**Kick-off memo: beginner's mini quadcopter drone**

Retailers want a small ready-to-fly quadcopter, without a camera, for people who have never flown one. Plan on 200,000 a year. The transmitter is a separate project.

**In the air**
- Flying mass 80 g, pack included.
- 7 minutes of hover (0.12 h) on one charge.
- Total thrust at least 1.25 times the weight.
- It holds its height when the pilot lets go of the stick.
- Control at 60 m outdoors on the 2.4 GHz band.
- The pilot can tell the front from the back in dim light.

**In clumsy hands**
- If it drifts into a flat wall at 1 m/s, the blades must not touch the wall.
- If a propeller jams, all of them stop within half a second.
- Apart from the propellers, no finger may reach a moving part of the drive.
- It is used at 0 to 40 °C in dry weather, sometimes on damp grass.

**Size and power**
- Ready to fly, it fits a box space of 240 x 240 x 60 mm.
- The pack changes without tools and cannot go in upside down.
- It charges from our stock USB lead, which gives 4.2 V at 250 mA through a two-way JST PH plug of 2.0 mm pitch. A charge takes under 3 hours.

**Repair**
- A repair shop replaces whatever drives a propeller with a screwdriver and no soldering.

**Cost**
- 12 US dollars leaving the factory, for a shelf price of about 40.

**Our factory**
- We are a plastics moulder with hand assembly benches. We cannot mould an ABS wall under 0.9 mm, and the airframe line does no soldering.

# The design

**1. The loads behind the memo**

My estimate of the pieces comes to about 92 g, not 80 g, so I size the lift for 92 g. Each rotor then carries 23 g, or 0.226 N, in hover, and the four must reach 115 g at full throttle.

Tipping over is the hard knock. A stop at 20 times gravity puts 0.092 x 20 x 9.81 = 18 N sideways on one propeller.

**2. Big slow rotors from small cheap motors**

The rotors stand on a 110 mm square. Propellers of 98 mm leave 12 mm between discs.

In hover at 6,700 rpm each needs at least 0.226^1.5 / √(2 x 1.2 x 0.00754) = 0.80 W, which is 1.1 mN·m. Real small blades need about twice that: 2.3 mN·m in hover and 3.2 at 8,000 rpm.

- *Brushless motors* need six transistors each, 24 in all. Brushed ones need four in all, or eight with brakes. At 12 dollars, brushed wins.
- *Direct drive* fails: a 7 x 20 mm coreless motor gives 0.88 mN·m at 1.4 A, under even the ideal 1.1.
- *Direct drive with 55 mm propellers* raises the ideal power by 98/55, or 1.8 times, and the flight time goes.

So I gear the motor down by 49/11 = 4.45. At 90 % efficiency the rotor gets 0.88 x 4.45 x 0.9 = 3.5 mN·m, against the 3.2 it needs. The two rotors on one diagonal turn clockwise and the other two anticlockwise, so there are two hands of propeller.

**3. A drive that comes out whole**

Module 0.3 gears sit 9 mm apart. If the shells held motor and shaft separately, their tolerances would add up in the mesh. One carrier therefore holds the motor and both shaft bushes. It is glass-filled nylon, so that the three ribs gripping the motor hold when warm and damp. The same carrier serves all four corners, which saves moulds.

- **Pinion and gear:** nylon on acetal. A stalled motor puts 3.2 / 1.65 = 1.9 N on a tooth. Thrust lifts the gear by its 0.3 mm end play and leaves 1.2 mm of mesh, so the stress is about 1.9 / (1.2 x 0.3 x 0.3) = 18 MPa.
- **Rotor shaft:** 1.47 mm stainless 420, necked to 1.35 mm above the bushes. On the cap's top, 17 mm above the neck, the 18 N knock gives some 1,260 MPa. Hardened, the steel yields at about 1,400 MPa, but its knurl is a notch: a bend test must clear it, or the shaft grows thicker.
- **Propeller driver:** flats carry the torque, so nothing unscrews the propeller. A propeller of the wrong hand would flip the aircraft at take-off with its blades running, so each hand has its own driver and hub. Clockwise drivers have two flats, 3.0 mm apart on a 3.9 mm round; anticlockwise ones have four, 3.4 mm apart. With 0.1 mm of play in the hubs, the four flats are 0.3 mm too wide for the clockwise hub, and the 3.9 mm round is 0.4 mm too wide for the other. A wrong propeller stops nearly 3 mm high, where its screw can't bite.

Once the shell is open and the lamp's leads, which pass between gear and deck, are drawn aside, two screws and the motor's plug free a drive.

**4. Two shells, arms included**

A flat circuit board as the frame would be lighter, but it leaves the gears open to fingers, and one cracked arm scraps the electronics. I use an upper and a lower ABS shell that meet 19 mm above the floor. Body, arms and pods are in both.

Curved walls are 1.05 mm, the belly 1.3 mm, and pod tops and floors 1.4 mm. Slots under 2 mm wide in the motor caps and under the pods let cooling air through and keep fingers out.

**5. Keeping walls off the blades**

Full rings round four 98 mm discs would add mass that I don't have. One PP loop on each outer corner is lighter, and a flat wall must meet these loops first. Loops that reach 56 mm from the rotor would stand only 0.9 mm outside the discs at the sides. The blade tips run about 20 mm higher than the loops, so a lean of 2.5° toward a wall at the side would use up the 0.9 mm. Mine reach 68 mm, nearly to the limit of the box, and stand 12.4 mm outside the discs at the sides and 15.0 mm at front and rear.

At 1 m/s the aircraft brings 0.092 x 1² / 2 = 0.046 J, or 23 N·mm for each of the two loops that meet a side wall. On spokes 2.1 mm wide a loop has about 0.7 N/mm (estimate) and gives by √(2 x 23 / 0.7) = 8.1 mm; on 1.4 mm spokes it would give by some 13 mm, which is too much. To reach 1 m/s within 1 m takes a lean of 3°, which uses another 1 mm. That leaves 3.3 mm. A lean of more than 12° would still bring the blades to the wall, so the controller must limit it to less.

Each loop's collar also hoops the two shells together at the pod's end. Unequal keys let it on one way up only.

**6. A pack that is also the tail**

Hover draws about 3.7 A (estimate), and lamps and electronics 0.08 A. For 0.12 h that takes 0.45 Ah. At 250 mA, a 0.75 Ah cell would need 3 hours before its final taper. I choose 0.5 Ah.

The cell lies in a plastic case that slides 52 mm along two rails. A rib under the case passes a notch in the sill; upside down, its 0.9 mm meets the lintel, where only 0.2 mm is free. Two sprung leaves, of 2 N each, touch the pack's terminals, and a sprung catch holds it. The tunnel covers the charging socket, so the pack charges only outside the aircraft.

**7. One board, everything plugged**

The 32 x 35 mm board lies above the pack. The contacts are soldered to it, so there is no battery lead. Nine sockets hang underneath, two-way for motors and three-way for lamps, so no lamp plug enters a motor's socket. A motor's plug can drop loosely into a lamp's, but the motor won't run there. Leads run in the arms between ribs.

A barometer holds the height. A foam ring and a collar of the roof shield it from draughts. The aerial is 31 mm of wire, a quarter wave.

A jammed motor draws 3.7 / 0.75 = 4.9 A. The board reads each motor's current, and over 2.5 A for 0.2 s cuts the power to all four. Without brakes, air drag alone leaves the others at some 3,000 rpm 0.3 s later (estimate). One jammed and three at full throttle draw 4.9 + 3 x 1.4 = 9.1 A at 3.7 V. A full pack, at 4.2 V, gives at least 5.6 + 4.2 = 9.8 A, too near its 10 A limit: the protection's delay must be checked, or the throttle capped.

**8. Showing the front**

A lamp behind a frosted lens in a red bezel marks the nose. Four more sit in the pods' ends. The power button, a red ring and six red studs mark the top.

**Making, at 200,000 a year**

- Injection moulded: shells, nose panel, bezel, panel ring, studs, button, propeller caps, battery case and catch in ABS; propellers and guards in PP; lens and lamp covers in PC; gears and drivers in acetal; pinions in nylon; carriers in glass-filled nylon; feet in TPE. Most ribs and bosses have 0.6 to 1° of draft; gear teeth have none. Slides form the rails, the guards' collars and the lamp covers' bores.
- Stamped: bronze contacts and brass terminals.
- Rotor shafts: headed from wire, knurled, hardened and ground.
- Catch spring: coiled. Barometer foam: die cut. Board: four layers, reflowed.
- Bought: motors, bushes, cell, switch, plugs and sockets, lamps, 24 tapping screws.

**Assembly**

1. Populate the board, with its contacts, sockets and aerial. At the same bench, solder the leads of the lamps and of the pack.
2. Press the bushes and the motor, with its pinion, into each carrier, pass the geared shaft up through, press on the driver that suits the motor's turn and run the drive.
3. Glue the red ring into the upper shell and lay the shell upside down. Fit studs, button, board, drives, lamp covers and nose, then plug in the leads.
4. Close with the lower shell and eight screws from below. Add feet, guards, propellers with their screws, and caps.
5. Fill the battery case, weld it and slide it in.

For repair: take off pack, guards, caps and propellers, then the eight screws.

**Against the memo**

| Target | Verdict |
|---|---|
| 80 g | Missed: about 92 g (estimate). The shells are 32 g of it; thinning the 1.05 mm walls to 0.9 mm would save under 5 g. Can the memo allow 92 g? |
| 7 minutes | To be tested; uses 91 % of the cell on paper |
| 1.25 thrust | To be tested; about 130 g, or 1.4 times, at 3.6 V, and less as the cell empties; the low-pack warning must come above 115 g |
| Height hold, 60 m range | To be tested |
| Front visible in dim light | To be tested |
| Wall at 1 m/s | To be tested; on paper 3.3 mm stay free at the sides at a lean of 3°, and nothing beyond 12° |
| Jam stop | Missed on paper: power goes at 0.2 s, but the blades coast past 0.5 s. The board needs a braking transistor for each motor |
| Fingers | Met: the slots onto the drives are under 2 mm wide |
| 0 to 40 °C, damp grass | To be tested; nothing is sealed, so the board needs lacquer. Motor heat at 40 °C and cell capacity at 0 °C are to be worked out |
| 240 x 240 x 60 mm | Met: 233 x 238 x 50 mm |
| Pack change | Met: no tools, keyed. Latching may take up to 24 N (estimate), which is stiff: the catch needs a gentler ramp |
| Charge under 3 hours | To be tested; 2 hours plus taper |
| Repair | Met: screwdriver and plugs |
| No soldering on the airframe line | Met: lamps and pack arrive there wired |
| ABS walls of 0.9 mm or more | To be tested in moulding; the thinnest ribs are at the limit |
| 12 dollars | Not costed, and to be priced before release; brushed motors, one shared carrier and moulded pieces serve it |

Another trade-off: each hand of propeller has its own shape of driver, which costs a second driver mould. Still open: the motors' brushes wear, and the supplier must state their life. A drive turns the same way in any corner, so its driver must match its motor, and factory and repair shop must fit it only in a corner of that hand. Its leads' colours and its driver's flats show the hand; the pods need a mark.

design.py (build123d, millimetres) builds the pieces and their assembly, and ends with product, the parts list, where each made piece names the folder of its shop programs. Its other words: bodies: what moves as one, the first standing still; joins: how the copies of a body hold; joints: a tree, each at 0 in the pose drawn; after: joints that move first; holds_by: the pair that keeps a setting, or hand, or load; stops: copies that meet at the end of a range; couples: gears, screws, belts and cables; followers: pushed along until they touch; springs: their two ends; cables: drawn only; order: each copy with the way it comes from, and how far; show: about six seconds of the product at work; comes_out: pulls right out; yearly: how many are made in a year; spec: the ratings, loads, sizes and flows of such a product; aside: pushed off its place meanwhile; drives: what moves each axis; balances: it walks, flies, swims or balances. Part 1 of 2:

FILE: design.py
import functools
import math

from build123d import *


# Airframe. The nose points to -y; each pod is drawn with x outward along its arm and its rotor on the z axis.
ROTOR_PITCH = 110
ARM_ANGLE = 48.5  # between each arm and the x axis
CORNERS = {"front left": (1, -1), "front right": (-1, -1), "rear right": (-1, 1), "rear left": (1, 1)}
PODS = [Location((x * ROTOR_PITCH / 2, y * ROTOR_PITCH / 2, 0), y * (90 - x * (90 - ARM_ANGLE))) for x, y in CORNERS.values()]
SEAM = 19  # height at which the shells meet
WALL, KEEL_WALL, FLAT_WALL = 1.05, 1.3, 1.4  # of curved walls; of the belly, the arms' floors and the tail wall; of the pods' tops and floors
DRAFT = 1  # of ribs, bosses and plain walls
LEAN = math.tan(math.radians(DRAFT))
UP, DOWN = 1, -1
# y, half width, (top, fullness), (bottom, fullness)
HULL = [(-42, 17, (37.8, 1.65), (4.5, 1.55)), (-31, 21.7, (37.8, 1.62), (4.9, 1.55)), (-20, 25.8, (37.7, 1.6), (5.6, 1.65)),
        (-9, 28.2, (37.3, 1.62), (6.6, 1.9)), (3, 29, (36.6, 1.62), (7.2, 2.1)), (15, 28.6, (35.1, 1.6), (7.5, 2.2)),
        (24, 26.8, (33, 1.6), (8.1, 2.2)), (31.5, 23.4, (29.9, 1.65), (9.6, 2.2)), (37, 17.6, (26.4, 1.8), (12, 2.1)),
        (40.8, 10.3, (23.2, 1.9), (15.1, 2)), (42.5, 3.5, (20.6, 2), (17.5, 2))]
# place along the arm, half width, (top, fullness), (bottom, fullness)
ARM = [(-58, 11, (28.3, 2), (11.5, 2.2)), (-49, 9.1, (27.1, 2), (12.3, 2.2)), (-40, 7.3, (26.3, 2), (12.7, 2.2)),
       (-30, 5.8, (26.1, 2.1), (12.3, 2.3)), (-22, 5.2, (26.5, 2.2), (11.5, 2.4)), (-16, 5.9, (27, 2.4), (10.8, 2.4)),
       (-10, 7.6, (27.4, 2.7), (10, 2.4))]  # the last rows flare into the pod
ARM_BLEND = 8
# height, inner end, outer end, half width, slope of the section along the arm
POD_TOP = 28
POD_UPPER = [(SEAM, -16.6, 12, 9.6, 0), (23.5, -16.5, 11.2, 9.3, 0), (POD_TOP, -16.2, 9.3, 8.3, 0)]
POD_BOTTOM = 3
POD_CHEEK = [(SEAM, -16.6, 12, 9.6, 0), (11.2, -14.7, 11, 9.5, 0.15)]
POD_CUP = [(9.5, -13.7, 9.3, 9, 0.12), (6.2, -12.1, 8.9, 8.55, 0.05), (POD_BOTTOM, -8.6, 8.1, 6.8, 0)]
POD_FULLNESS = 2.25
POD_EDGE = 0.9
CAP_TOP, CAP_TOP_R, CAP_SLOPE = 32.5, 4.9, 0.24  # the cap over each motor
FOOT_H, FOOT_D, FOOT_BOSS_D = 1.2, 8.4, 10
COWL_D, COWL_END, COWL_CHAMFER = 12.1, 12.4, (0.45, 0.4)  # round the root of each lamp cover
SLEEVE_END, SLEEVE_CHAMFER = 14, 0.25  # each pod ends in a split sleeve, which the guard's collar hoops together

# Nose. Plan curves run from the middle out to one side; the eye is the opening seen from the front.
LIP = [(15, -29.2), (20, -27.4), (24, -28.4), (28, -31.7), (31.5, -36), (35, -42)]
BROW = [(0, -36.8), (5, -35.9), (10, -33.1), *LIP]
CHIN = [(0, -34.2), (5, -33.6), (10, -31.7), *LIP]
FACE_Y = -30.8
FACE = [(0, FACE_Y), (5, -30.5), (10, -29.5), (15, -27.9), (20, -26.2), (24, -27), (28, -30), (31.5, -34), (35, -39.8)]
FACE_T, FACE_GROOVE, FACE_LAND, FACE_CHAMFER = 1.1, 0.5, 1.1, 0.25
EYE_TOP = [(0, 35.2), (6, 33.8), (11.5, 30.1), (17, 25.6), (23, 22.4), (29.5, 19.9)]
EYE_BOTTOM = [(0, 7.8), (5, 8.9), (10.5, 11.8), (16, 15.4), (22, 17.5), (29.5, 18.3)]
BEZEL_D, BEZEL_Y, BEZEL_Z, BEZEL_TILT = 23, -34, 21.7, 8
LENS_D = 7.6

# Shoulders: a scoop on each side of the nose ends in a step with three vents.
SCOOP = [(6.5, 39), (9, 35), (12, 31.3), (16, 29.1), (22, 27.4), (31, 26.9)]
SCOOP_WAY = (0.06, -1, 0.015)
STEP_AT, STEP_ANGLE, STEP_LEAN = (12.5, -10.7, 32.1), 34, 25
SHOULDER_VENTS = [(0, 2.2, 31.1, 32.5), (4.4, 2.2, 29.1, 30.3), (8.3, 1.6, 27.8, 28.5)]  # along the step, width, sill, lintel

# The battery's head fills an elliptical notch in the tail.
NOTCH_Y, NOTCH_HALF, NOTCH_DEPTH, NOTCH_GAP = 38, 20.5, 14, 0.1

# Drive
MODULE, PINION_TEETH, GEAR_TEETH = 0.3, 11, 49
RATIO = GEAR_TEETH / PINION_TEETH
MOTOR_X = -MODULE * (PINION_TEETH + GEAR_TEETH) / 2

# Propeller: radius, (across, height) of the trailing and of the leading edge, thickness
PROP_R = 49
BLADE = [(1, (-3.6, 42), (4, 44.2), 1.3), (7, (-5.4, 39.2), (6, 44.8), 1.25), (14, (-7.6, 38.4), (8.1, 45.4), 1.2),
         (23, (-7.1, 39.7), (8.1, 45.7), 1.1), (36, (-6, 42), (6.7, 46), 1), (50, (-4.9, 44.2), (5.2, 46.3), 0.9)]
BLADE_LEADING = [(2, 3.2), (8, 5.5), (15, 7.4), (24, 7.2), (36, 5.9), (PROP_R, 4.3)]
BLADE_TRAILING = [(2, -2.2), (7.5, -4.9), (13.5, -7), (PROP_R, -4.1)]
BLADE_CAMBER, BLADE_EDGE, BLADE_TIP_R = 0.06, 0.55, 2.6
HUB_BOTTOM, HUB_STEP, HUB_TOP, STEM_D, HUB_D = 33.1, 41.5, 45.5, 5.9, 8.6
SPINNER_D, SPINNER_H = 8.2, 4.5
PRY_W, PRY_DEPTH = 3, 0.6  # two notches in the hub's rim take a nail under the cap

# Guard and lamp cover
COVER_D, COVER_END = 9.2, 20.2
COLLAR_D, COLLAR_START, COLLAR_L = 11.4, 12.5, 2.8
GUARD_R, GUARD_REACH, GUARD_CORNER, BAND_W = 68, 66, 6.5, 3.3  # from the rotor to the band's middle and to its ends
SPOKE_ANGLE, SPOKE_W = 32, 2.1
GUARD_RISE = [(0, SEAM), (16, SEAM), (62, 26.6), (63.8, 26.5), (70, 22.4)]  # radius and height of its middle
GUARD_T = [2.1, 2.1, 1.3, 1.3, 1.3]  # at those radii: the spokes are deepest at the collar

# Top panel
PANEL_FRONT, PANEL_REAR, PANEL_W, PANEL_CORNER = -20.5, 15, 13, 4.6
RING_W, RING_SUNK, RING_PROUD = 1.1, 0.7, 0.3  # the ring's groove; a narrower ring would not fill
RING_TABS = [(x, y) for x in (-1, 1) for y in (-11, 5)]
PANEL_T = 1.7  # the roof under the panel
DOT, DOT_X, DOT_Y = (0.85, 1.3), 3.1, 2.7
OPEN_DOTS = [(0, 0), *[(x * DOT_X, y * 3 * DOT_Y) for x in (-1, 1) for y in (-1, 1)]]
STUD_DOTS = [(0, 2 * DOT_Y), (0, -2 * DOT_Y), *[(x * DOT_X, y * DOT_Y) for x in (-1, 1) for y in (-1, 1)]]
BUTTON_Y, BUTTON_D, BUTTON_TOP, BUTTON_STOP, BUTTON_FLANGE = -14.6, 8, 38.1, 34.6, 0.9
BUTTON_PLAY = 0.35  # it lies on the switch, this far under its stop, so that no tolerance holds the switch down
STUD_PLATE = (5.2, 7.6)

# Screws and their bosses
BIG, BIG_L, BIG_PILOT = 1.7, 5, 1.2
SMALL, SMALL_L, SMALL_LONG, SMALL_PILOT, SMALL_HOLE = 1.4, 4, 5, 1.05, 1.6
SPIGOT_D, SPIGOT_L, SCREW_SEAT, SCREW_WELL = 3.6, 0.7, 17.2, 3.6
ARM_SCREW_X = -20
SHELL_SCREWS = [*[(x * 22, y) for x in (-1, 1) for y in (-3, 11)], *[tuple((p * Pos(ARM_SCREW_X, 0)).position)[:2] for p in PODS]]
LOCATORS, SPIGOT_PLAY = SHELL_SCREWS[1:3], 0.3  # two spigots fit closely and locate the shells; the others have this play
KEEPERS, KEEPER_SLOT = (-30, -40), 2.6  # ribs that hold the wires in each arm
LEADER_W = 1.4  # a low rib ahead of the panel leads the melt across the flat roof
PRESS, TIGHT, PLAY, GLUE = 0.04, 0.08, 0.1, 0.1  # on the diameter
GUARD_BEAD, CAP_BEAD, BEAD_W, NIB_W = 0.08, 0.13, 0.9, 2  # the nibs that hold guards and propeller caps on
SHUT_OFF = 4  # draft where core and cavity close on each other in a window

# Inside each pod
MOTOR_D, MOTOR_L, MOTOR_SHAFT, MOTOR_REACH, MOTOR_FACE = 7, 20, 1, 3, 10.1
MOTOR_KNURL, MOTOR_PLAY = (1.06, 0.9, 2.7), 0.15  # the knurl's diameter, start and end; room under the cap's rib
MOTOR_RIBS, MOTOR_RIB_START = 3, 30  # count, and the first one's angle from the tower
# Profile shift, addendum, and each one's share of the 0.1 backlash: they mesh 0.1 either side of the centre distance.
PINION_FORM, GEAR_FORM, DEDENDUM = (0.3, 1, 0.02), (-0.3, 1.1, 0.08), 1.45
GEAR_Z, GEAR_W, GEAR_HUB = 8, 1.4, (5.9, 11.2)
PINION_Z, PINION_W, PINION_END = 7, 2.5, 6.4
SHAFT_D, SHAFT_NECK_D, SHAFT_BOTTOM, SHAFT_NECK, SHAFT_TOP = 1.47, 1.35, 6.6, 33.1, 38.6
BUSH_BORE, BUSH_D, BUSH_L, BUSH_FLANGE, BUSH_T = 1.5, 3, 2.5, 4, 0.5
BUSH_SEAT = 2.97  # a tighter seat would crack the glass-filled tower
END_PLAY = 0.3  # what is left when gear and driver are both pressed home on the shaft's ends
TOWER_D, TOWER_TOP, TOWER_HOLE = 4.4, 32.3, 4.6  # the hole in the pod's roof pilots the tower
TOWER_BOTTOM = GEAR_HUB[1] + END_PLAY + BUSH_T
DECK, DECK_T, EAR_D = 21, 1.2, 3.4
EARS = [(-7.2, y * 5.75) for y in (-1, 1)]  # the carrier's screws lie outside the gear, so a drive comes out whole
LEG_ANGLE, LEG_R, LEG_T, LEG_END_D, LEG_PEG = 40, 7.9, 1.2, 2.8, 1.1  # the carrier's two legs are clamped between ribs of both shells
LEGS = [Rot(0, 0, y * LEG_ANGLE) for y in (-1, 1)]
SLEEVE_D = 8.7
DOG_D, DOG_SHOULDER, DOG_TOP = 3.9, 39.8, 42.8  # the propellers' drivers
DOG_FLATS = {-1: (6, 3), 1: (3.4, 3.4)}  # by hand, along x and y: two flats or four, so that neither driver enters the other's hub
HUB_FLOOR, HUB_WELL, HUB_BEAD = 43.7, 6.6, 44.45
COVER_START, COVER_NECK, COVER_NECK_D, COVER_BORE, COVER_LAMP = 9.8, 11, 7.2, 5, 12.2
COVER_KEYS, COVER_KEY_H, COVER_KEY_END = (1.2, 2.2), 0.3, 17  # the keys differ in width, so a guard goes on one way up only
COVER_WEB = (16.6, 17.7)
FOOT_STEM, FOOT_BARB = 4, 0.35
CAP_SLOT = (1.7, 28.3, 30.8)  # width, sill, lintel

# Board, plugs and contacts
BOARD_X, BOARD_FRONT, BOARD_REAR, BOARD_CORNER, BOARD_Z, BOARD_T = 16, -18.8, 16.2, 1.5, 25.6, 0.8
BOARD_TOP = BOARD_Z + BOARD_T
CONTACT_X, CONTACT_Y, CONTACT_T, CONTACT_W, CONTACT_R = 8, -15.8, 0.4, 4, 0.8
CONTACT_HEEL, CONTACT_CORNER = 4.6, 0.4  # the heel, behind the screw, is soldered to the board
CONTACT_LEAF = [(5.9, 85), (6.5, 45), (3, -90), (1, 0)]  # from the screw on: each flat length and the bend after it
CONTACT_FREE = 5  # the first bend is made so many degrees further than it sits
BOARD_SCREWS = [(x * CONTACT_X, y) for y in (CONTACT_Y, 13.2) for x in (1, -1)]  # the first two also clamp the contacts
# Sockets hang under the board. Motors have two ways and lamps three, so that no plug fits the other's socket.
MOTOR_WAYS, LAMP_WAYS, PLUG_PITCH = 2, 3, 1.2
LAMP_LEAD_D = 0.55  # 30 AWG: the Pico-EZmate crimp takes 28 to 30 AWG
SOCKET_X, MOTOR_SOCKET_Y, LAMP_SOCKET_Y, NOSE_SOCKET_Y = 12.5, 7, 12.8, -15.2
SOCKET_BACK, SOCKET_MOUTH, SOCKET_H, SOCKET_WALL, SOCKET_FLOOR, PLUG_H = -2, 2.5, 1.4, 0.5, 0.25, 1.55
AERIAL_PAD = (0, 14.4)
# A foam ring stands round the barometer and a collar of the roof closes it: air comes through the foam, and nothing touches the sensor's port.
BAROMETER, FOAM_D, FOAM_BORE, FOAM_T, FOAM_SQUEEZE, FOAM_COLLAR = (10, 0), 9.6, 3.6, 3, 0.8, (6.6, 4.8)
SWITCH_W, SWITCH_H, SWITCH_BODY, SWITCH_TRAVEL = 6, 5, 3.5, 0.25
NOSE_LAMP_Y, BEZEL_PEG_X, BEZEL_PEG_D = -28.6, 8, 2
LAMP_D, LAMP_FLANGE, LAMP_LEGS, LAMP_LEG_X = 3, 1, 4, 1.25  # a T-1 LED

# Battery
CASE_X, CASE_FRONT, CASE_Z, CASE_WALL, LID_T, CASE_PLAY, CASE_CHAMFER = 14, -22, (11.8, 21.9), 1, 1.1, 0.2, 0.5
KEY_X, KEY_W, KEY_H = 5, 1.1, 0.9  # a rib under the case passes a notch in the sill; upside down it meets the lintel
RAIL_X, RAIL_T, RAIL_END, RAIL_DRAFT = 12.6, 1.4, 25.2, 0.5  # two C-shaped rails, which narrow from the mouth to the contacts
CELL, CELL_FRONT = (25, 37, 7), -18.5
TERMINAL, TERMINAL_WINDOW, TERMINAL_CORNER = (7.2, 7.9, 0.8), 6, 0.4
TERMINAL_EYE, TERMINAL_EYE_D = (0, 2.5), 1
CHARGE_Y, CHARGE_SOCKET, CHARGE_PITCH, CHARGE_TAILS = 23.4, (5.9, 4.5, 6), 2, 3.4  # JST PH, two ways; the tunnel covers it in flight
CASE_PINS = [(-10, 33), (10, 33)]
CATCH_Y, CATCH_PAD, CATCH_TOP, CATCH_TRAVEL = 27.3, (8.2, 2.6), 33.9, 1.6
CATCH_ARM, CATCH_W = 18, 6
GUIDE_FRONT, GUIDE_REAR = 23, 27  # the catch's guide reaches down to these heights; it is short behind, so that the barb's back takes the ramp's thrust
BARB = [(19, 21.8), (22, 23.1), (22.5, 23.1)]  # its lead-in and its top
SPRING_D, SPRING_WIRE, SPRING_SEAT, SPRING_FREE = 3.2, 0.35, 10.5, 11

ON_BASE = (Align.CENTER, Align.CENTER, Align.MIN)


# ---------------------------------------------------------------- outer form
def arch(x, half, rise, fullness):
    """A section across X: a superellipse that stands on the seam and leaves it with draft."""
    points = []
    for k in range(13):
        c, s = math.cos(math.pi * k / 12), math.sin(math.pi * k / 12)
        r = (abs(c) ** fullness + abs(s) ** fullness) ** (-1 / fullness)
        points.append(Vector(x, (half - 2 * LEAN * abs(rise) * r * s) * r * c, SEAM + rise * r * s))
    lean, step = 0.04 + max(2 - fullness, 0) / 3, (points[1] - points[0]).length
    ways = [Vector(0, -lean * abs(rise), way * rise).normalized() * step for way in (1, -1)]
    return Wire([Edge.make_spline(points, ways, parameters=list(range(13)), scale=False), Edge.make_line(points[-1], points[0])])


def limb(rows, side, wall, crest):
    """A loft along X on one side of the seam, drawn in by wall at its flanks and by crest at its middle."""
    rows = [(x, half, abs((top if side == UP else bottom)[0] - SEAM), (top if side == UP else bottom)[1]) for x, half, top, bottom in rows]
    sections = []
    for k, (x, half, rise, fullness) in enumerate(rows):
        a, b = rows[max(k - 1, 0)], rows[min(k + 1, len(rows) - 1)]
        widening, rising = ((b[i] - a[i]) / (b[0] - a[0]) for i in (1, 2))
        shift = wall * rising / math.hypot(1, rising)
        sections.append(arch(x + shift, half + widening * shift - wall * math.hypot(1, widening), side * (rise - crest / math.hypot(1, rising)), fullness))
    return Solid.make_loft(sections)


def egg(row, wall):
    """A pod's section: round at the outer end and drawn out toward the arm."""
    z, inner, outer, half, slope = row
    points = []
    for k in range(9):
        c, s = -math.cos(math.pi * k / 8), math.sin(math.pi * k / 8)
        r = (abs(c) ** POD_FULLNESS + abs(s) ** POD_FULLNESS) ** (-1 / POD_FULLNESS)
        x = r * c * ((outer if c > 0 else -inner) - wall)
        points.append(Vector(x, r * s * (half - wall), z + slope * x))
    step = (half - wall) * math.pi / 7.7
    flank = Edge.make_spline(points, [Vector(0, step), Vector(0, -step)], parameters=list(range(9)), scale=False)
    return Wire([flank, flank.mirror(Plane.XZ)])


def post(d, root, tip, draft=DRAFT):
    """A round post or core pin on the z axis, d across at its tip and wider toward its root."""
    wide = d / 2 + abs(tip - root) * math.tan(math.radians(draft))
    plane = Plane((0, 0, root), x_dir=(1, 0, 0), z_dir=(0, 0, tip - root))
    return Solid.make_cone(wide, d / 2, abs(tip - root), plane) if draft else Solid.make_cylinder(d / 2, abs(tip - root), plane)


def slab(x0, x1, y0, y1, root, tip, draft=DRAFT):
    """A rib, pad or pocket with these sides at its tip, wider toward its root."""
    grow = abs(tip - root) * math.tan(math.radians(draft))
    if not draft:
        return Solid.make_box(x1 - x0, y1 - y0, abs(tip - root), Plane((x0, y0, min(root, tip))))
    rings = [[Vector(v) for v in ((x0 - g, y0 - g, z), (x1 + g, y0 - g, z), (x1 + g, y1 + g, z), (x0 - g, y1 + g, z))] for g, z in ((grow, root), (0, tip))]
    sides = [(rings[0][k - 1], rings[0][k], rings[1][k], rings[1][k - 1]) for k in range(4)]
    return Solid(Shell([Face(Wire.make_polygon(corners)) for corners in (*rings, *sides)]))


def rod(d, start, end, z=SEAM, end_d=None):
    """A round bar or bore along X at height z."""
    plane = Plane((start, 0, z), x_dir=(0, 1, 0), z_dir=(1, 0, 0))
    return Solid.make_cone(d / 2, end_d / 2, end - start, plane) if end_d else Solid.make_cylinder(d / 2, end - start, plane)


def lead_in(d, z, way, size=0.25):
    """The chamfer at the mouth of a bore that runs from z along way."""
    return post(d - 0.1, z, z + way * (size + 0.05), 45)


def pin(d, root, tip, size=0.2):
    """A straight spigot or peg with a chamfered tip."""
    shoulder = tip + math.copysign(size, root - tip)
    return post(d, root, shoulder, 0).fuse(post(d - 2 * size, shoulder, tip, 45))


def bead(d, z, height):
    """A V-shaped ring round a spigot or bore of diameter d on the z axis."""
    r = d / 2
    section = [(r - 0.4, 0, z - BEAD_W / 2), (r - 0.05, 0, z - BEAD_W / 2), (r + height, 0, z - 0.1), (r + height, 0, z + 0.1), (r - 0.05, 0, z + BEAD_W / 2), (r - 0.4, 0, z + BEAD_W / 2)]
    return Solid.revolve(Face(Wire.make_polygon(section)), 360, Axis.Z)


def nibs(d, z, height, count):
    """Short lengths of a bead, evenly spaced."""
    nib = bead(d, z, height) & slab(0, d, -NIB_W / 2, NIB_W / 2, z - BEAD_W, z + BEAD_W, 0)
    return [nib.rotate(Axis.Z, 360 * k / count) for k in range(count)]


def across(points):
    """A curve's points on both sides of the middle."""
    return [(-x, v) for x, v in points[:0:-1]] + list(points)


def set_back(plan, back):
    """A plan curve's points on both sides, moved along y until they lie back from the curve."""
    points = across(plan)
    chords = [Vector(points[min(k + 1, len(points) - 1)]) - Vector(points[max(k - 1, 0)]) for k in range(len(points))]
    return [(x, y + back * chord.length / chord.X) for (x, y), chord in zip(points, chords)]


def ahead_of(plan, back, side=0):
    """All that lies in front of a plan curve moved back; on one side of the seam it has draft, with side 0 it is upright."""
    start, height = (SEAM - side, 24 * side) if side else (0, 42)
    curve = Edge.make_spline([Vector(x, y, start) for x, y in set_back(plan, back)])
    ends = [curve @ 1, curve @ 1 + Vector(0, -10), curve @ 0 + Vector(0, -10), curve @ 0]
    outline = Face(Wire([curve, *(Edge.make_line(p, q) for p, q in zip(ends, ends[1:]))]))
    return Solid.extrude(outline, (0, abs(side * height) * 1.5 * LEAN, height))


def eye(grow):
    """The nose opening, right through the front wall."""
    top, bottom = ([Vector(x * (1 + grow / 30), -44, z + way * grow) for x, z in across(points)] for points, way in ((EYE_TOP, 1), (EYE_BOTTOM, -1)))
    outline = Wire([Edge.make_spline(top), Edge.make_line(top[-1], bottom[-1]), Edge.make_spline(bottom[::-1]), Edge.make_line(bottom[0], top[0])])
    return Solid.extrude(Face(outline), (0, 22, 0))


def notch(side, grow, slope):
    """The tail notch on one side of the seam, larger by grow, opening away from the seam by slope."""
    rims = [Wire([Edge.make_ellipse(NOTCH_HALF + g, NOTCH_DEPTH + g, Plane((0, NOTCH_Y, SEAM + side * h)))]) for h in (-1, 19) for g in [grow + h * slope]]
    return Solid.make_loft(rims, ruled=True)


STEP = Location(STEP_AT, (0, 0, STEP_ANGLE))  # x runs along the left step, y into the body


def both_sides(shape):
    return [shape, shape.mirror(Plane.YZ)]


def scoops(wall):
    floor = Edge.make_spline([Vector(x - 0.6 * wall, STEP_AT[1], z - wall) for x, z in SCOOP])
    ends = [floor @ 1, Vector((floor @ 1).X, STEP_AT[1], (floor @ 0).Z), floor @ 0]
    section = Face(Wire([floor, *(Edge.make_line(p, q) for p, q in zip(ends, ends[1:]))]))
    trough = Solid.extrude(section.translate(Vector(SCOOP_WAY) * -18), Vector(SCOOP_WAY) * 48)
    step = Plane(STEP * Rot(90 - STEP_LEAN, 0, 0) * Pos(0, 0, -wall))
    return both_sides(trough.split(step, Keep.TOP))


def keel(side, wall):
    """The lower shell is thicker in its belly and along the middle of each arm."""
    return KEEL_WALL if wall and side == DOWN else wall


@functools.cache
def hull(side, wall):
    return limb(HULL, side, wall, wall).rotate(Axis.Z, 90)


@functools.cache
def trunk(side, wall):
    """Hull and arms, blended."""
    with BuildPart() as body:
        add(hull(side, keel(side, wall)))
        with Locations(*PODS):
            add(limb(ARM, side, wall, keel(side, wall)))
        roots = [e for e in body.edges() if 12 < abs(e.center().X) < 30 and 12 < abs(e.center().Y) < 30 and abs(e.center().Z - SEAM) > 3]
        fillet(roots, ARM_BLEND)
    return body.part


@functools.cache
def pod(side, wall):
    flat = FLAT_WALL if wall else 0
    with BuildPart() as body:
        if side == UP:
            add(Solid.make_loft([egg((min(row[0], POD_TOP - flat), *row[1:]), wall) for row in POD_UPPER]))
            if not wall:
                fillet(body.faces().sort_by(Axis.Z)[-1].edges(), POD_EDGE)
            with Locations((MOTOR_X, 0, 0)):
                add(post(2 * (CAP_TOP_R - 0.66 * wall), POD_TOP - 1 - 0.6 * flat, CAP_TOP - flat, math.degrees(math.atan(CAP_SLOPE))))
            if not wall:
                fillet(body.faces().sort_by(Axis.Z)[-1].edges(), 0.6)
        else:
            rises, insets = (0, 0.4, 0.4, 0.45, FLAT_WALL / WALL), (0.95, 0.95, 0.93, 0.87, 0.5)  # the wall, split into height and width
            rims = [egg((row[0] + rise * wall, *row[1:]), inset * wall) for row, rise, inset in zip(POD_CHEEK + POD_CUP, rises, insets)]
            add(Solid.make_loft(rims[:3], ruled=True).fuse(Solid.make_loft(rims[2:]), glue=True))
            add(post(FOOT_BOSS_D - 2 * wall, POD_BOTTOM + flat + 0.5, FOOT_H + flat, 6))
        if not wall:
            along, inward = COWL_CHAMFER
            cowl = rod(COWL_D + 0.5, COWL_END - 3.6, COWL_END - along, end_d=COWL_D).fuse(rod(COWL_D, COWL_END - along, COWL_END, end_d=COWL_D - 2 * inward))
            end, end_d = SLEEVE_END - SLEEVE_CHAMFER, cover_d(SLEEVE_END - SLEEVE_CHAMFER)
            sleeve = [cover_tube(0, COWL_END, end), rod(end_d, end, SLEEVE_END, end_d=end_d - 2 * SLEEVE_CHAMFER)]
            add(cowl.fuse(*sleeve) & slab(0, 20, -9, 9, SEAM, SEAM + 9 * side, 0))
    return body.part


@functools.cache
def form(side, wall):
    """One side of the airframe as a solid: with wall 0 its outside, with WALL the room in it."""
    with BuildPart() as body:
        add(trunk(side, wall))
        with Locations(*PODS):
            add(pod(side, wall))
        if side == UP:
            add(scoops(wall), mode=Mode.SUBTRACT)
        front = ahead_of(FACE, (FACE_T + FACE_LAND) * wall / WALL, side) if wall else ahead_of(BROW if side == UP else CHIN, 0, side)
        add([front, notch(side, NOTCH_GAP + KEEL_WALL * wall / WALL, 0.6 * LEAN)], mode=Mode.SUBTRACT)
    return body.part


def blade_sheet(section):
    """A blade's twisted sheet; section gives the outline at one radius from its two edges, its crown and its thickness."""
    wires = []
    for r, (c0, z0), (c1, z1), t in BLADE:
        crown = Vector(r, (c0 + c1) / 2, (z0 + z1) / 2 + BLADE_CAMBER * (c1 - c0))
        wires.append(section(Vector(r, c0, z0), crown, Vector(r, c1, z1), t))
    return Solid.make_loft(wires)


def aerofoil(tail, crown, nose, t):
    edge, middle = Vector(0, 0, BLADE_EDGE / 2), Vector(0, 0, t / 2)
    return Wire([Edge.make_three_point_arc(tail + edge, crown + middle, nose + edge), Edge.make_line(nose + edge, nose - edge),
                 Edge.make_three_point_arc(nose - edge, crown - middle, tail - edge), Edge.make_line(tail - edge, tail + edge)])


@functools.cache
def blade():
    with BuildPart() as body:
        with BuildSketch() as plan:
            with BuildLine():
                Spline(*BLADE_LEADING)
                Spline(*BLADE_TRAILING[:3])
                Polyline(*BLADE_TRAILING[2:], BLADE_LEADING[-1])
                Line(BLADE_LEADING[0], BLADE_TRAILING[0])
            make_face()
            fillet(plan.vertices().group_by(Axis.X)[-1], BLADE_TIP_R)
        extrude(amount=HUB_TOP + 5, dir=(0, 0, 1))
        add(blade_sheet(aerofoil), mode=Mode.INTERSECT)
    return body.part


def guard_sheet():
    """The cone that the guard lies in."""
    under, over = ([(r, z + side * t / 2) for (r, z), t in zip(GUARD_RISE, GUARD_T)] for side in (DOWN, UP))
    with BuildPart() as sheet:
        with BuildSketch(Plane.XZ):
            Polygon(*under, *over[::-1], align=None)
        revolve(axis=Axis.Z)
    return sheet.part.rotate(Axis.Z, 180)


def guard_plan(inset, band):
    """The loop's outline, drawn in by inset along the spokes and corners and by band in the middle of the arc."""
    way = Vector(1, 0).rotate(Axis.Z, SPOKE_ANGLE)
    root = Vector(COLLAR_START + 0.3 - 2 * inset, COLLAR_D / 2 + 0.3 - inset * (1 / way.X + 2 * way.Y / way.X))
    reach = GUARD_REACH - 0.75 * inset
    corner = root + way * (math.sqrt(root.dot(way) ** 2 + reach ** 2 - root.length ** 2) - root.dot(way))
    with BuildSketch() as plan:
        with BuildLine():
            Polyline(corner, root, (root.X, -root.Y), (corner.X, -corner.Y))
            ThreePointArc(corner, (GUARD_R - band, 0), (corner.X, -corner.Y))
        make_face()
        fillet(plan.vertices().group_by(Axis.X)[-1], GUARD_CORNER - inset)
    return plan.sketch


def crown(lift):
    """The hull's top, lifted or sunk: what the panel's pieces are trimmed to."""
    return hull(UP, 0).translate((0, 0, lift))


def panel(inset, bottom=30):
    """An upright prism on the top panel's outline."""
    with BuildPart() as prism:
        with BuildSketch(Plane.XY.offset(bottom)) as plan:
            with Locations((0, (PANEL_FRONT + PANEL_REAR) / 2)):
                Rectangle(PANEL_W - 2 * inset, PANEL_REAR - PANEL_FRONT - 2 * inset)
            fillet(plan.vertices().group_by(Axis.Y)[0], PANEL_CORNER - inset)
            fillet(plan.vertices().group_by(Axis.Y)[-1], PANEL_W / 2 - 0.2 - inset)
        extrude(amount=40 - bottom)
    return prism.part


def dots(places, grow=0.0):
    with BuildPart() as prisms:
        with BuildSketch(Plane.XY.offset(31)):
            with Locations(*places):
                Ellipse(DOT[0] + grow, DOT[1] + grow)
        extrude(amount=9)
    return prisms.part


def ring_tabs(grow, bottom, top, shorter=0):
    x0, x1 = PANEL_W / 2 - RING_W - grow, PANEL_W / 2 + grow
    return [slab(*sorted((x * x0, x * x1)), y - 1.5 + shorter, y + 1.5 - shorter, bottom, top, 0) for x, y in RING_TABS]


def face_slab(grow, front, back):
    return (eye(grow) & ahead_of(FACE, back)) - ahead_of(FACE, front)


def at(places, *shapes):
    return [(p if isinstance(p, Location) else Pos(*p)) * s for p in places for s in shapes]


def case_box(side, inset):
    """The battery case's straight part on one side of the seam; outside, its nose is chamfered."""
    box = slab(inset - CASE_X, CASE_X - inset, CASE_FRONT + inset, 30, SEAM, CASE_Z[1] - inset * LID_T / CASE_WALL if side == UP else CASE_Z[0] + inset, 0.6)
    nose = [e for e in box.faces().sort_by(Axis.Y)[0].edges() if abs(e.center().Z - SEAM) > 0.1]
    return box if inset else box.chamfer(CASE_CHAMFER, None, nose)


def tunnel_bar(x0, grow, front, rear, bottom=None):
    """A bar along the left side of the battery's room, from x0 outward. It is larger than the room by grow, and widens toward the tail."""
    rims = []
    for y in (front, rear):
        spread = (y - CASE_FRONT) * math.tan(math.radians(RAIL_DRAFT))
        x1, top = CASE_X + CASE_PLAY + 0.05 + grow + spread, CASE_Z[1] + CASE_PLAY + grow + spread
        low = CASE_Z[0] - spread if bottom is None else bottom
        inner, lean = (x0 - spread, 0) if bottom is None else (x0, 0.6 * LEAN)
        drop, rise = lean * (CASE_Z[1] - low), lean * (top - CASE_Z[1])
        rims.append(Wire.make_polygon([(inner - drop, y, low), (x1 + drop, y, low), (x1 - rise, y, top), (inner + rise, y, top)]))
    return Solid.make_loft(rims, ruled=True)


def tunnel_bores(rear):
    """The hollows of both rails, which two slides form through the mouth; their closed ends stop the battery."""
    return both_sides(tunnel_bar(RAIL_X - 2.4, 0, CASE_FRONT - 0.25, rear))


# ---------------------------------------------------------------- shells
def seam_features(side):
    """The cuts that both shells have, open to the seam: the lamp covers' sockets, the nose and the battery's mouth."""
    socket = rod(COVER_D + 2 * PLAY, COVER_START - 1.3, COVER_NECK + 0.05).fuse(
        rod(COVER_NECK_D + PLAY, COVER_START, SLEEVE_END + 1), *cover_keys(0.05, COVER_START - 1, SLEEVE_END + 0.5)).clean()
    mouth = (eye(0) & ahead_of(FACE, FACE_T + FACE_LAND + 0.1, side)).fuse(face_slab(FACE_GROOVE, -0.03, FACE_T + 0.05))
    tunnel = slab(-CASE_X - CASE_PLAY, CASE_X + CASE_PLAY, 21, 31, SEAM - side, CASE_Z[side == UP] + side * CASE_PLAY * (side == UP), 0.6)
    return [*at(PODS, socket), mouth, tunnel]


def window(x, y0, y1, sill, lintel, inward, outward, floor, roof):
    """A window in a steep wall that faces +x: steel from inside forms its lintel, steel from outside its sill. They close on each other at x, with draft."""
    foot = x + (lintel - sill) * math.tan(math.radians(SHUT_OFF))
    return slab(x - inward, x, y0, y1, floor, lintel, SHUT_OFF), slab(foot, x + outward, y0, y1, roof, sill, SHUT_OFF)


@functools.cache
def upper_features():
    """Bosses and ribs in the room; spigots past the seam; cuts from inside."""
    deck = DECK + DECK_T
    pod_bosses = [*at(EARS, post(3.2, CAP_TOP, deck, 0.6)), *[slab(x - 1.1, x + 0.9, *sorted((y * 1.15, y * 1.7)), POD_TOP, deck + 0.3, 0.6) for x, y in EARS],
                  *at(LEGS, slab(LEG_R - 1.2, 11, -LEG_T / 2, LEG_T / 2, POD_TOP, deck, 0.6)),
                  LEGS[0] * Pos(LEG_R, 0) * pin(LEG_PEG, deck + 0.5, deck - 0.9),  # clocks the carrier
                  slab(MOTOR_X + 2.6, MOTOR_X + 5.5, -0.5, 0.5, CAP_TOP, MOTOR_FACE + MOTOR_L + MOTOR_PLAY),  # keeps the motor down
                  *[slab(x - 0.45, x + 0.45, *sorted((s * KEEPER_SLOT / 2, s * 8)), POD_TOP, SEAM + 0.6) for x in KEEPERS for s in (-1, 1)]]
    foam = BOARD_TOP + FOAM_T - FOAM_SQUEEZE
    inside = [*at(PODS, *pod_bosses), *at(SHELL_SCREWS, post(SPIGOT_D + 0.3, 30, SEAM)),
              *at(BOARD_SCREWS[:2], post(3.1, 38, BOARD_TOP + CONTACT_T, 0.6)), *at(BOARD_SCREWS[2:], post(3.1, 38, BOARD_TOP, 0.6)),
              Pos(*BAROMETER) * (post(FOAM_COLLAR[0], 38, foam, 0.6) - post(FOAM_COLLAR[1] - 0.2, foam, 38, 0.6)),
              panel(-0.9) - crown(-PANEL_T), slab(-LEADER_W / 2, LEADER_W / 2, FACE_Y, PANEL_FRONT, 38, 36.2), Pos(0, BUTTON_Y) * post(BUTTON_D + 2.2, 38, BUTTON_STOP, 0)]
    proud = at(SHELL_SCREWS, pin(SPIGOT_D, SEAM + 0.5, SEAM - SPIGOT_L))

    width, sill, lintel = CAP_SLOT
    slots = [p * Pos(MOTOR_X, 0) * Rot(0, 0, 45 + 90 * k) for p in PODS for k in range(4)]
    lintels, sills = (at(slots, steel) for steel in window(5.05, -width / 2, width / 2, sill, lintel, 1.5, 1.5, POD_TOP - FLAT_WALL - 0.3, CAP_TOP + 0.5))
    step = Location((*STEP_AT[:2], 0), STEP_ANGLE - 90)  # x runs out of the step, y along it
    for along, width, sill, lintel in SHOULDER_VENTS:
        x = (STEP_AT[2] - lintel) * math.tan(math.radians(STEP_LEAN)) - 0.08
        inner, outer = window(x, along - width / 2, along + width / 2, sill, lintel, 1.4, 0.9, sill - 2, lintel + 3)
        lintels += both_sides(step * inner)
        sills += both_sides(step * outer)
    pilots = [*at(SHELL_SCREWS, post(BIG_PILOT, SEAM - 1, 25.3, 0.55)), *at(BOARD_SCREWS, post(SMALL_PILOT, BOARD_Z, BOARD_Z + SMALL_LONG + 0.8, 0.55)),
              *at(PODS, *at(EARS, post(SMALL_PILOT, DECK, DECK + SMALL_LONG + 0.7, 0.55)))]
    funnels = at(PODS, lead_in(TOWER_HOLE, POD_TOP - FLAT_WALL - 0.1, UP, 0.4))
    groove = ((panel(0) - panel(RING_W)) - crown(-RING_SUNK)).fuse(*ring_tabs(0, 32, 39)).clean()
    holes = [*dots(OPEN_DOTS + STUD_DOTS).solids(), Pos(0, BUTTON_Y) * post(BUTTON_D + 0.3, 39, BUTTON_STOP - 1, 0), *at(PODS, post(TOWER_HOLE, POD_TOP + 1, POD_TOP - 2, 0))]
    return inside, proud, [*seam_features(UP), *lintels, *pilots, *funnels], [*sills, groove, *holes]


@functools.cache
def lower_features():
    """Bosses and ribs in the room; the rails' tops past the seam; cuts from inside; cuts from outside."""
    front = CASE_FRONT - 0.25 - RAIL_T
    rails = both_sides(tunnel_bar(RAIL_X, RAIL_T, front, 29.5, 4))
    proud = [rail & slab(-20, 20, front - 1, RAIL_END, SEAM, 30, 0) for rail in rails]
    pod_ribs = [slab(ARM_SCREW_X - 0.6, ARM_SCREW_X + 0.6, -7, 7, 9, SEAM - 0.6), *at(LEGS, slab(LEG_R + 0.25, 11, -0.7, 0.7, 4, SEAM, 0.6))]
    inside = [*rails, *at(PODS, *pod_ribs), *at(SHELL_SCREWS, post(SCREW_WELL + 2.2, 8, SEAM, 0.6))]
    sockets = []
    for place in SHELL_SCREWS:
        d = SPIGOT_D + (PLAY if place in LOCATORS else SPIGOT_PLAY)
        sockets += at([place], post(d, SEAM + 1, SEAM - SPIGOT_L, 0).fuse(lead_in(d, SEAM + 0.1, DOWN, 0.35)))
    keyway = slab(KEY_X - KEY_W / 2 - 0.4, KEY_X + KEY_W / 2 + 0.4, 21.5, 26, CASE_Z[0] + 0.5, CASE_Z[0] - KEY_H - 0.4, SHUT_OFF)
    well = post(SCREW_WELL, 6, SCREW_SEAT, 0.6).fuse(post(BIG + 0.2, SCREW_SEAT - 1, SEAM - SPIGOT_L, 0))
    pod_slots = [slab(-11.4, -8.9, y - 0.65, y + 0.65, 2, 9, 0) for y in (-2.2, 2.2)]
    return inside, proud, [*seam_features(DOWN), *sockets, keyway], [*at(SHELL_SCREWS, well), *at(PODS, post(FOOT_STEM, 0, FOOT_H + FLAT_WALL + 0.3, 0), *pod_slots)]


@functools.cache
def room(side):
    inside = (upper_features if side == UP else lower_features)()[0]
    return form(side, WALL).cut(*inside)


def hollow(outside, inside):
    """The wall between a half body and the room in it, closed by their rim on the seam."""
    on_seam = lambda face: all(abs(v.Z - SEAM) < 1e-3 for v in (*face.vertices(), face.center()))
    lid, opening = ([f for f in body.faces() if on_seam(f)] for body in (outside, inside))
    skins = [f for body in (outside, inside) for f in body.faces() if not on_seam(f)]
    return Solid(Shell([*skins, *Compound(lid).cut(*opening).faces()]))


def shell(side):
    _, proud, from_inside, from_outside = (upper_features if side == UP else lower_features)()
    with BuildPart() as half:
        add(hollow(form(side, 0), room(side)))
        if proud:
            add(proud)
        add(from_inside, mode=Mode.SUBTRACT)
        add(from_outside, mode=Mode.SUBTRACT)
        if side == DOWN:
            add(tunnel_bores(33), mode=Mode.SUBTRACT)
    return half.part


def make_upper_shell():
    return shell(UP)


def make_lower_shell():
    return shell(DOWN)


# ---------------------------------------------------------------- nose and top panel
def along_y(d, front, back, x=0, draft=0):
    """A round bar or bore parallel to the bezel's axis, d across at its front."""
    return Location((x, 0, BEZEL_Z), (-90, 0, 90)) * post(d, back, front, draft)


def make_nose_panel():
    with BuildPart() as part:
        add(face_slab(FACE_GROOVE - 0.07, 0, FACE_T))
        chamfer([e for e in part.edges() if e.length > 50], FACE_CHAMFER)  # leads it into the shells' groove
        add(along_y(5, FACE_Y + 0.6, NOSE_LAMP_Y))  # seat of the lamp
        add([along_y(LAMP_D + GLUE, -35, -25), *[along_y(BEZEL_PEG_D + GLUE, -35, -25, x * BEZEL_PEG_X) for x in (-1, 1)]], mode=Mode.SUBTRACT)
    return part.part


BEZEL_FACE = Plane(Location((0, BEZEL_Y, BEZEL_Z), (90 + BEZEL_TILT, 0, 0)))  # it looks a little downward
LENS_FLANGE = (9.4, 1)


def make_nose_bezel():
    with BuildPart() as part:
        add(along_y(BEZEL_D - 0.3, -40, -26, draft=DRAFT))
        split(bisect_by=BEZEL_FACE, keep=Keep.BOTTOM)
        chamfer(part.faces().filter_by(GeomType.PLANE).sort_by(Axis.Y)[0].edges(), 0.4)
        with BuildSketch(BEZEL_FACE):  # the step round its rim
            Circle(BEZEL_D / 2 - 1.3)
        extrude(amount=0.3)
        add(ahead_of(FACE, 0), mode=Mode.INTERSECT)
        add(along_y(BEZEL_D - 2.4, -40, -24, draft=DRAFT).split(BEZEL_FACE.offset(-0.9), Keep.BOTTOM), mode=Mode.SUBTRACT)
        pegs = [along_y(BEZEL_PEG_D, -40, FACE_Y + 2.3, x * BEZEL_PEG_X) for x in (-1, 1)]
        add([boss.split(BEZEL_FACE.offset(-0.3), Keep.BOTTOM) for boss in (along_y(LENS_D + 2.2, -40, FACE_Y - LENS_FLANGE[1]), *pegs)])
        add(along_y(LENS_D + PLAY, -40, -24), mode=Mode.SUBTRACT)
    return part.part


def make_nose_lens():
    """Its back on z = 0."""
    rim = FACE_Y - BEZEL_Y - 0.2
    with BuildPart() as part:
        with BuildSketch(Plane.XZ):
            with BuildLine():
                Polyline((0, 2.7), (1.7, 2.2), (1.8, 0), (LENS_FLANGE[0] / 2, 0), (LENS_FLANGE[0] / 2, LENS_FLANGE[1]), (LENS_D / 2, LENS_FLANGE[1]), (LENS_D / 2 - 0.03, rim))
                TangentArc((0, rim + 1.1), (LENS_D / 2 - 0.03, rim), tangent=(1, 0))
                Line((0, rim + 1.1), (0, 2.7))
            make_face()
        revolve(axis=Axis.Z)
    return part.part


def make_panel_ring():
    with BuildPart() as part:
        add(panel(GLUE / 2))
        add([panel(RING_W - GLUE / 2), crown(-RING_SUNK)], mode=Mode.SUBTRACT)
        add([tab - crown(-PANEL_T - 0.3) for tab in ring_tabs(-GLUE / 2, 32, 39, GLUE)])
        add(crown(RING_PROUD), mode=Mode.INTERSECT)
    return part.part


def make_stud_plate():
    """It lies under the roof; its six studs show in the panel."""
    with BuildPart() as part:
        with BuildSketch(Plane.XY.offset(30)):
            Ellipse(*STUD_PLATE)
            Ellipse(*DOT, mode=Mode.SUBTRACT)
        extrude(amount=9)
        add(crown(-PANEL_T), mode=Mode.INTERSECT)
        add(dots(STUD_DOTS, -GLUE / 2) & crown(0.15))
        add(crown(-PANEL_T - 1), mode=Mode.SUBTRACT)
    return part.part


def make_power_button():
    r, stem, plunger, flange = BUTTON_D / 2, 1.1, BOARD_TOP + SWITCH_H, BUTTON_STOP - BUTTON_PLAY
    with BuildPart() as part:
        with BuildSketch(Plane.XZ):
            Polygon((0, plunger), (stem, plunger), (stem + 0.12, BUTTON_TOP - 1.4), (r - 1.05, BUTTON_TOP - 1.4), (r - 0.95, flange - BUTTON_FLANGE),
                    (r + BUTTON_FLANGE, flange - BUTTON_FLANGE), (r + BUTTON_FLANGE, flange), (r + 0.03, flange), (r - 0.03, BUTTON_TOP - 0.5), (r - 0.5, BUTTON_TOP), (r - 1, BUTTON_TOP), (r - 1.3, BUTTON_TOP - 0.25), (0, BUTTON_TOP - 0.35), align=None)
        revolve(axis=Axis.Z)
    return part.part


# ---------------------------------------------------------------- drive, in the pod's frame
def teeth(count, shift, addendum, thinning):
    """A spur gear's outline: 20 degree involute flanks, with a tooth on the x axis."""
    pitch, angle = MODULE * count / 2, math.radians(20)
    base, root, tip = pitch * math.cos(angle), pitch + MODULE * (shift - DEDENDUM), pitch + MODULE * (shift + addendum)
    involute = lambda a: math.tan(a) - a
    thickness = MODULE * (math.pi / 2 + 2 * shift * math.tan(angle)) - thinning
    half = lambda r: math.degrees(thickness / (2 * pitch) + involute(angle) - involute(math.acos(min(base / r, 1))))
    edges, step = [], 360 / count
    for k in range(count):
        rising, falling = ([Vector(r, 0).rotate(Axis.Z, k * step + way * half(r)) for r in (root, (root + tip) / 2, tip)] for way in (-1, 1))
        edges += [Edge.make_three_point_arc(*rising), Edge.make_line(rising[2], falling[2]), Edge.make_three_point_arc(*falling[::-1]),
                  Edge.make_line(falling[0], rising[0].rotate(Axis.Z, step))]
    return Face(Wire(edges))


def make_pinion():
    """Its bore is blind: pressed home, it stands clear of the motor's boss."""
    bore, top = MOTOR_SHAFT - PRESS / 2, PINION_Z + PINION_W
    with BuildPart() as part:
        with BuildSketch(Plane.XY.offset(PINION_Z)):
            add(teeth(PINION_TEETH, *PINION_FORM))
        extrude(amount=PINION_W)
        add(post(2.2, PINION_Z, PINION_END, 5))
        add([post(bore, top, MOTOR_FACE - MOTOR_REACH, 0), lead_in(bore, top, DOWN, 0.15)], mode=Mode.SUBTRACT)
    return part.part

def make_main_gear():
    """The hub's top is the rotor's thrust face; its closed lower end stops the shaft."""
    with BuildPart() as part:
        with BuildSketch(Plane.XY.offset(GEAR_Z)):
            add(teeth(GEAR_TEETH, *GEAR_FORM))
        extrude(amount=GEAR_W)
        add(post(11.8, GEAR_Z + GEAR_W, GEAR_Z + 0.9, 10), mode=Mode.SUBTRACT)
        with BuildSketch(Plane.XY.offset(GEAR_Z)):
            with PolarLocations(4, 5):
                Circle(1.2)
        extrude(amount=GEAR_W, mode=Mode.SUBTRACT)
        add([post(3.5, GEAR_Z + 0.5, end) for end in GEAR_HUB])
        add([post(SHAFT_D - 0.06, SHAFT_BOTTOM, GEAR_HUB[1], 0), lead_in(SHAFT_D - 0.06, GEAR_HUB[1], DOWN)], mode=Mode.SUBTRACT)
    return part.part


SHAFT_PROFILE = [(0, SHAFT_BOTTOM), (SHAFT_D / 2 - 0.12, SHAFT_BOTTOM), (SHAFT_D / 2, SHAFT_BOTTOM + 0.2), (SHAFT_D / 2, SHAFT_NECK - 0.3),
                 (SHAFT_NECK_D / 2, SHAFT_NECK), (SHAFT_NECK_D / 2, SHAFT_TOP - 0.2), (SHAFT_NECK_D / 2 - 0.12, SHAFT_TOP), (0, SHAFT_TOP)]
SHAFT_KNURLS = [(SHAFT_BOTTOM + 0.4, GEAR_HUB[1] - 0.6), (SHAFT_NECK + 0.3, SHAFT_TOP - 0.4)]


def make_rotor_shaft():
    """The upper end is thinner, so that its knurl passes the bushes."""
    # both ends are knurled over SHAFT_KNURLS, and drawn plain
    with BuildPart() as part:
        with BuildSketch(Plane.XZ):
            Polygon(*SHAFT_PROFILE, align=None)
        revolve(axis=Axis.Z)
    return part.part


def motor_socket():
    """A drafted bore with three crush ribs. The sleeve flexes between them; its weld line, opposite the tower, lies where it hardly bends."""
    top = DECK + DECK_T
    rib = slab((MOTOR_D - TIGHT) / 2, MOTOR_D, -0.25, 0.25, MOTOR_FACE, top - 0.5, 0)
    return post(MOTOR_D + 0.06, top, MOTOR_FACE, 0.55).cut(*[rib.rotate(Axis.Z, MOTOR_RIB_START + 360 * k / MOTOR_RIBS) for k in range(MOTOR_RIBS)])


def make_carrier():
    """Shaft tower and motor sleeve on one deck, so that one moulding holds the gears' centre distance. It stands on two screwed ears and two clamped legs."""
    top, seat, (ear_x, ear_y) = DECK + DECK_T, BUSH_L - BUSH_T + 0.3, EARS[1]
    with BuildPart() as part:
        with BuildSketch(Plane.XY.offset(DECK)):
            Polygon(*[(x, y * side) for side in (1, -1) for x, y in [(0, 1.8), (ear_x + 0.9, ear_y + 1.3), (ear_x - 1.3, ear_y + 0.9), (MOTOR_X - 2, 3.4)][::side]], align=None)
            with Locations(*EARS):
                Circle(EAR_D / 2)
                Circle(SMALL_HOLE / 2, mode=Mode.SUBTRACT)
        extrude(amount=DECK_T)
        add([post(TOWER_D, DECK, end, 0.6) for end in (TOWER_TOP, TOWER_BOTTOM)])
        chamfer(part.faces().sort_by(Axis.Z)[-1].edges(), 0.15)
        add(slab(MOTOR_X + 3, -1.6, -0.4, 0.4, DECK, TOWER_BOTTOM + 1, 0.6))
        with Locations(*LEGS):
            for end in (top, SEAM):
                add([slab(1.6, LEG_R, -LEG_T / 2, LEG_T / 2, DECK, end), Pos(LEG_R, 0) * post(LEG_END_D, DECK, end)])
            add(at([(LEG_R, 0)], post(LEG_PEG + PLAY, top, DECK + 0.1, 0)), mode=Mode.SUBTRACT)
        with Locations((MOTOR_X, 0, 0)):
            add([post(SLEEVE_D - 0.1, DECK, MOTOR_FACE, 0.6), post(SLEEVE_D + 0.1, DECK, top)])
            add([motor_socket(), lead_in(MOTOR_D + 0.2, top, DOWN)], mode=Mode.SUBTRACT)
            add(slab(-6, -2, -2.6, 2.6, MOTOR_FACE - 1, MOTOR_FACE + 3.5), mode=Mode.SUBTRACT)  # clears the pod's wall
            add([slab(-1.2, 1.2, *sorted((s * 2.6, s * 4.05)), MOTOR_FACE - 0.8, MOTOR_FACE, 0) for s in (-1, 1)])  # the motor's stop
        add([post(BUSH_BORE + 0.5, end, DECK, 0.6) for end in (TOWER_TOP, TOWER_BOTTOM)], mode=Mode.SUBTRACT)
        for end, way in ((TOWER_TOP, DOWN), (TOWER_BOTTOM, UP)):
            add([post(BUSH_SEAT, end, end + way * seat, 0), lead_in(BUSH_SEAT, end, way, 0.15)], mode=Mode.SUBTRACT)
    return part.part


def dog_outline(hand, grow, bottom):
    """A propeller driver's outside: round below, with its hand's flats above."""
    r = DOG_D / 2 + grow
    x, y = (width / 2 + grow for width in DOG_FLATS[hand])
    flats = post(2 * r, DOG_SHOULDER - 1, DOG_TOP, 0) & slab(-x, x, -y, y, 30, 50, 0)
    return post(2 * r, bottom, DOG_SHOULDER + 2 * grow, 0.5).fuse(flats).clean()


def propeller_driver(hand):
    """The floor of its bore stops on the shaft's tip."""
    bottom, bore = TOWER_TOP + BUSH_T, SHAFT_NECK_D - 0.06
    with BuildPart() as part:
        add(dog_outline(hand, 0, bottom))
        x, y = (width / 2 - 0.2 for width in DOG_FLATS[hand])
        add(post(DOG_D - 0.6, bottom - 1, DOG_TOP, 45), mode=Mode.INTERSECT)  # these two bevel its tip
        add(slab(-x, x, -y, y, bottom - 1, DOG_TOP, 45), mode=Mode.INTERSECT)
        add([post(bore, bottom, SHAFT_TOP, 0), lead_in(bore, bottom, UP, SHAFT_NECK - bottom)], mode=Mode.SUBTRACT)
        add(post(SMALL_PILOT, DOG_TOP, HUB_FLOOR - SMALL_L - 0.5, 0), mode=Mode.SUBTRACT)
    return part.part


def make_propeller_driver_a():
    return propeller_driver(-1)


def make_propeller_driver_b():
    return propeller_driver(1)


def propeller(hand):
    """hand 1 lifts when it turns anticlockwise, seen from above."""
    with BuildPart() as part:
        with PolarLocations(0, 2):
            add(blade() if hand > 0 else blade().mirror(Plane.XZ))
        add([post(STEM_D, HUB_STEP + 0.5, HUB_BOTTOM, 0.6), post(HUB_D, HUB_TOP, HUB_STEP, 0.6)])
        add([dog_outline(hand, PLAY / 2, HUB_BOTTOM - 1), post(HUB_WELL, HUB_TOP + 1, HUB_FLOOR, 0), post(SMALL_HOLE, DOG_TOP - 1, HUB_TOP, 0)], mode=Mode.SUBTRACT)
        add([lead_in(DOG_D + 2 * PLAY, HUB_BOTTOM, UP, 0.15), bead(HUB_WELL, HUB_BEAD, CAP_BEAD)], mode=Mode.SUBTRACT)
        add(slab(-PRY_W / 2, PRY_W / 2, -HUB_D, HUB_D, HUB_TOP + 1, HUB_TOP - PRY_DEPTH, SHUT_OFF), mode=Mode.SUBTRACT)
    return part.part


def make_propeller_a():
    return propeller(-1)


def make_propeller_b():
    return propeller(1)


def make_propeller_cap():
    r, spigot, top = SPINNER_D / 2, (HUB_WELL + PRESS) / 2, HUB_TOP + SPINNER_H
    with BuildPart() as part:
        with BuildSketch(Plane.XZ):
            with BuildLine():
                Spline((0, top), (2.3, top - 1.3), (r, HUB_TOP), tangents=[(1, -0.12), (0.2, -1)])
                Polyline((r, HUB_TOP), (spigot, HUB_TOP), (spigot, HUB_TOP - 1.4), (spigot - 0.2, HUB_TOP - 1.65), (spigot - 1, HUB_TOP - 1.65), (spigot - 1.1, HUB_TOP + 1.4), (0.9, top - 1.5), (0, top - 1.5), (0, top))
            make_face()
        revolve(axis=Axis.Z)
        add(nibs(HUB_WELL, HUB_BEAD, CAP_BEAD, 2))
    return part.part


# ---------------------------------------------------------------- lamp cover, guard and foot, in the pod's frame
def cover_keys(grow, start, end):
    inner, reach = COVER_BORE / 2 + 0.5, COVER_D / 2 + COVER_KEY_H + grow
    return [slab(start, end, *sorted((side * inner, side * reach)), SEAM - w / 2 - grow, SEAM + w / 2 + grow, 0) for side, w in zip((-1, 1), COVER_KEYS)]


def cover_d(x):
    """The cover's head and the pod's sleeve lie on one taper, which the guard's collar jams on."""
    return COVER_D + 1.2 * LEAN * (COLLAR_START - x)


def cover_tube(grow, start, end):
    return rod(cover_d(start) + grow, start, end, end_d=cover_d(end) + grow)


def make_lamp_cover():
    """Its neck lies in the pod's split sleeve, between its flange and its head."""
    flange, neck, head, ease = COVER_D / 2, COVER_NECK_D / 2, SLEEVE_END + 0.05, 0.25
    with BuildPart() as part:
        with BuildSketch(Plane.XY.offset(SEAM)) as profile:
            Polygon((COVER_START, 0), (COVER_START, flange), (COVER_NECK - ease, flange), (COVER_NECK, flange - ease), (COVER_NECK, neck), (head, neck),
                    (head, cover_d(head) / 2 - ease), (head + ease, cover_d(head + ease) / 2), (COVER_END, cover_d(COVER_END) / 2), (COVER_END, 0), align=None)
            fillet(profile.vertices().group_by(Axis.X)[-1].sort_by(Axis.Y)[-1], 0.5)
        revolve(axis=Axis((0, 0, SEAM), (1, 0, 0)))
        add(cover_keys(0, COVER_START, COVER_KEY_END))
        add(at([Location((0, 0, SEAM), (0, 90, 0))], *nibs(COVER_D, COLLAR_START + COLLAR_L + BEAD_W / 2, GUARD_BEAD, 2)))  # the guard's collar clicks over them
        add([rod(COVER_BORE, COVER_START, COVER_WEB[0], end_d=COVER_BORE - 0.15), rod(5.6, COVER_WEB[1], COVER_END, end_d=6.4)], mode=Mode.SUBTRACT)
        with Locations(Location((0, 0, SEAM), (0, 90, 0))):  # four ribs seat the lamp
            with PolarLocations(0, 2, 45, 180):
                add(slab(-2.9, 2.9, -0.5, 0.5, COVER_WEB[0] + 0.3, COVER_LAMP))
        add([rod(LAMP_D + GLUE, COVER_LAMP, COVER_LAMP + 2.8), rod(LAMP_D + GLUE, COVER_LAMP + 2.8, COVER_WEB[0], end_d=2.7)], mode=Mode.SUBTRACT)
    return part.part


def collar_bore(start, end):
    """With its keyways, and a lead-in on the pod's side."""
    mouth = rod(COVER_D + 0.5, COLLAR_START - 0.05, COLLAR_START + 0.35, end_d=COVER_D - 0.3)
    return cover_tube(-TIGHT, start, end).fuse(rod(COVER_D + 0.5, start, COLLAR_START - 0.05), mouth, *cover_keys(0.05, start, end)).clean()


def make_guard():
    with BuildPart() as part:
        with BuildSketch():
            add(guard_plan(0, 0))
            add(guard_plan(SPOKE_W, BAND_W), mode=Mode.SUBTRACT)
        extrude(amount=40, dir=(0, 0, 1))
        add(guard_sheet(), mode=Mode.INTERSECT)
        add(rod(COLLAR_D, COLLAR_START, COLLAR_START + COLLAR_L))
        add(collar_bore(COLLAR_START - 1, COLLAR_START + COLLAR_L + 1), mode=Mode.SUBTRACT)
    return part.part


def make_foot():
    r, stem, floor = FOOT_D / 2, FOOT_STEM / 2, FOOT_H + FLAT_WALL
    barb = [(stem, floor), (stem + FOOT_BARB, floor + 0.1), (stem + FOOT_BARB, floor + 0.4), (stem - 0.3, floor + 1.4), (0, floor + 1.4)]
    with BuildPart() as part:
        with BuildSketch(Plane.XZ):
            Polygon((0, 0), (r, 0), (r, FOOT_H), (stem, FOOT_H), *barb, align=None)
        revolve(axis=Axis.Z)
        fillet(part.faces().sort_by(Axis.Z)[0].edges(), 0.5)
    return part.part
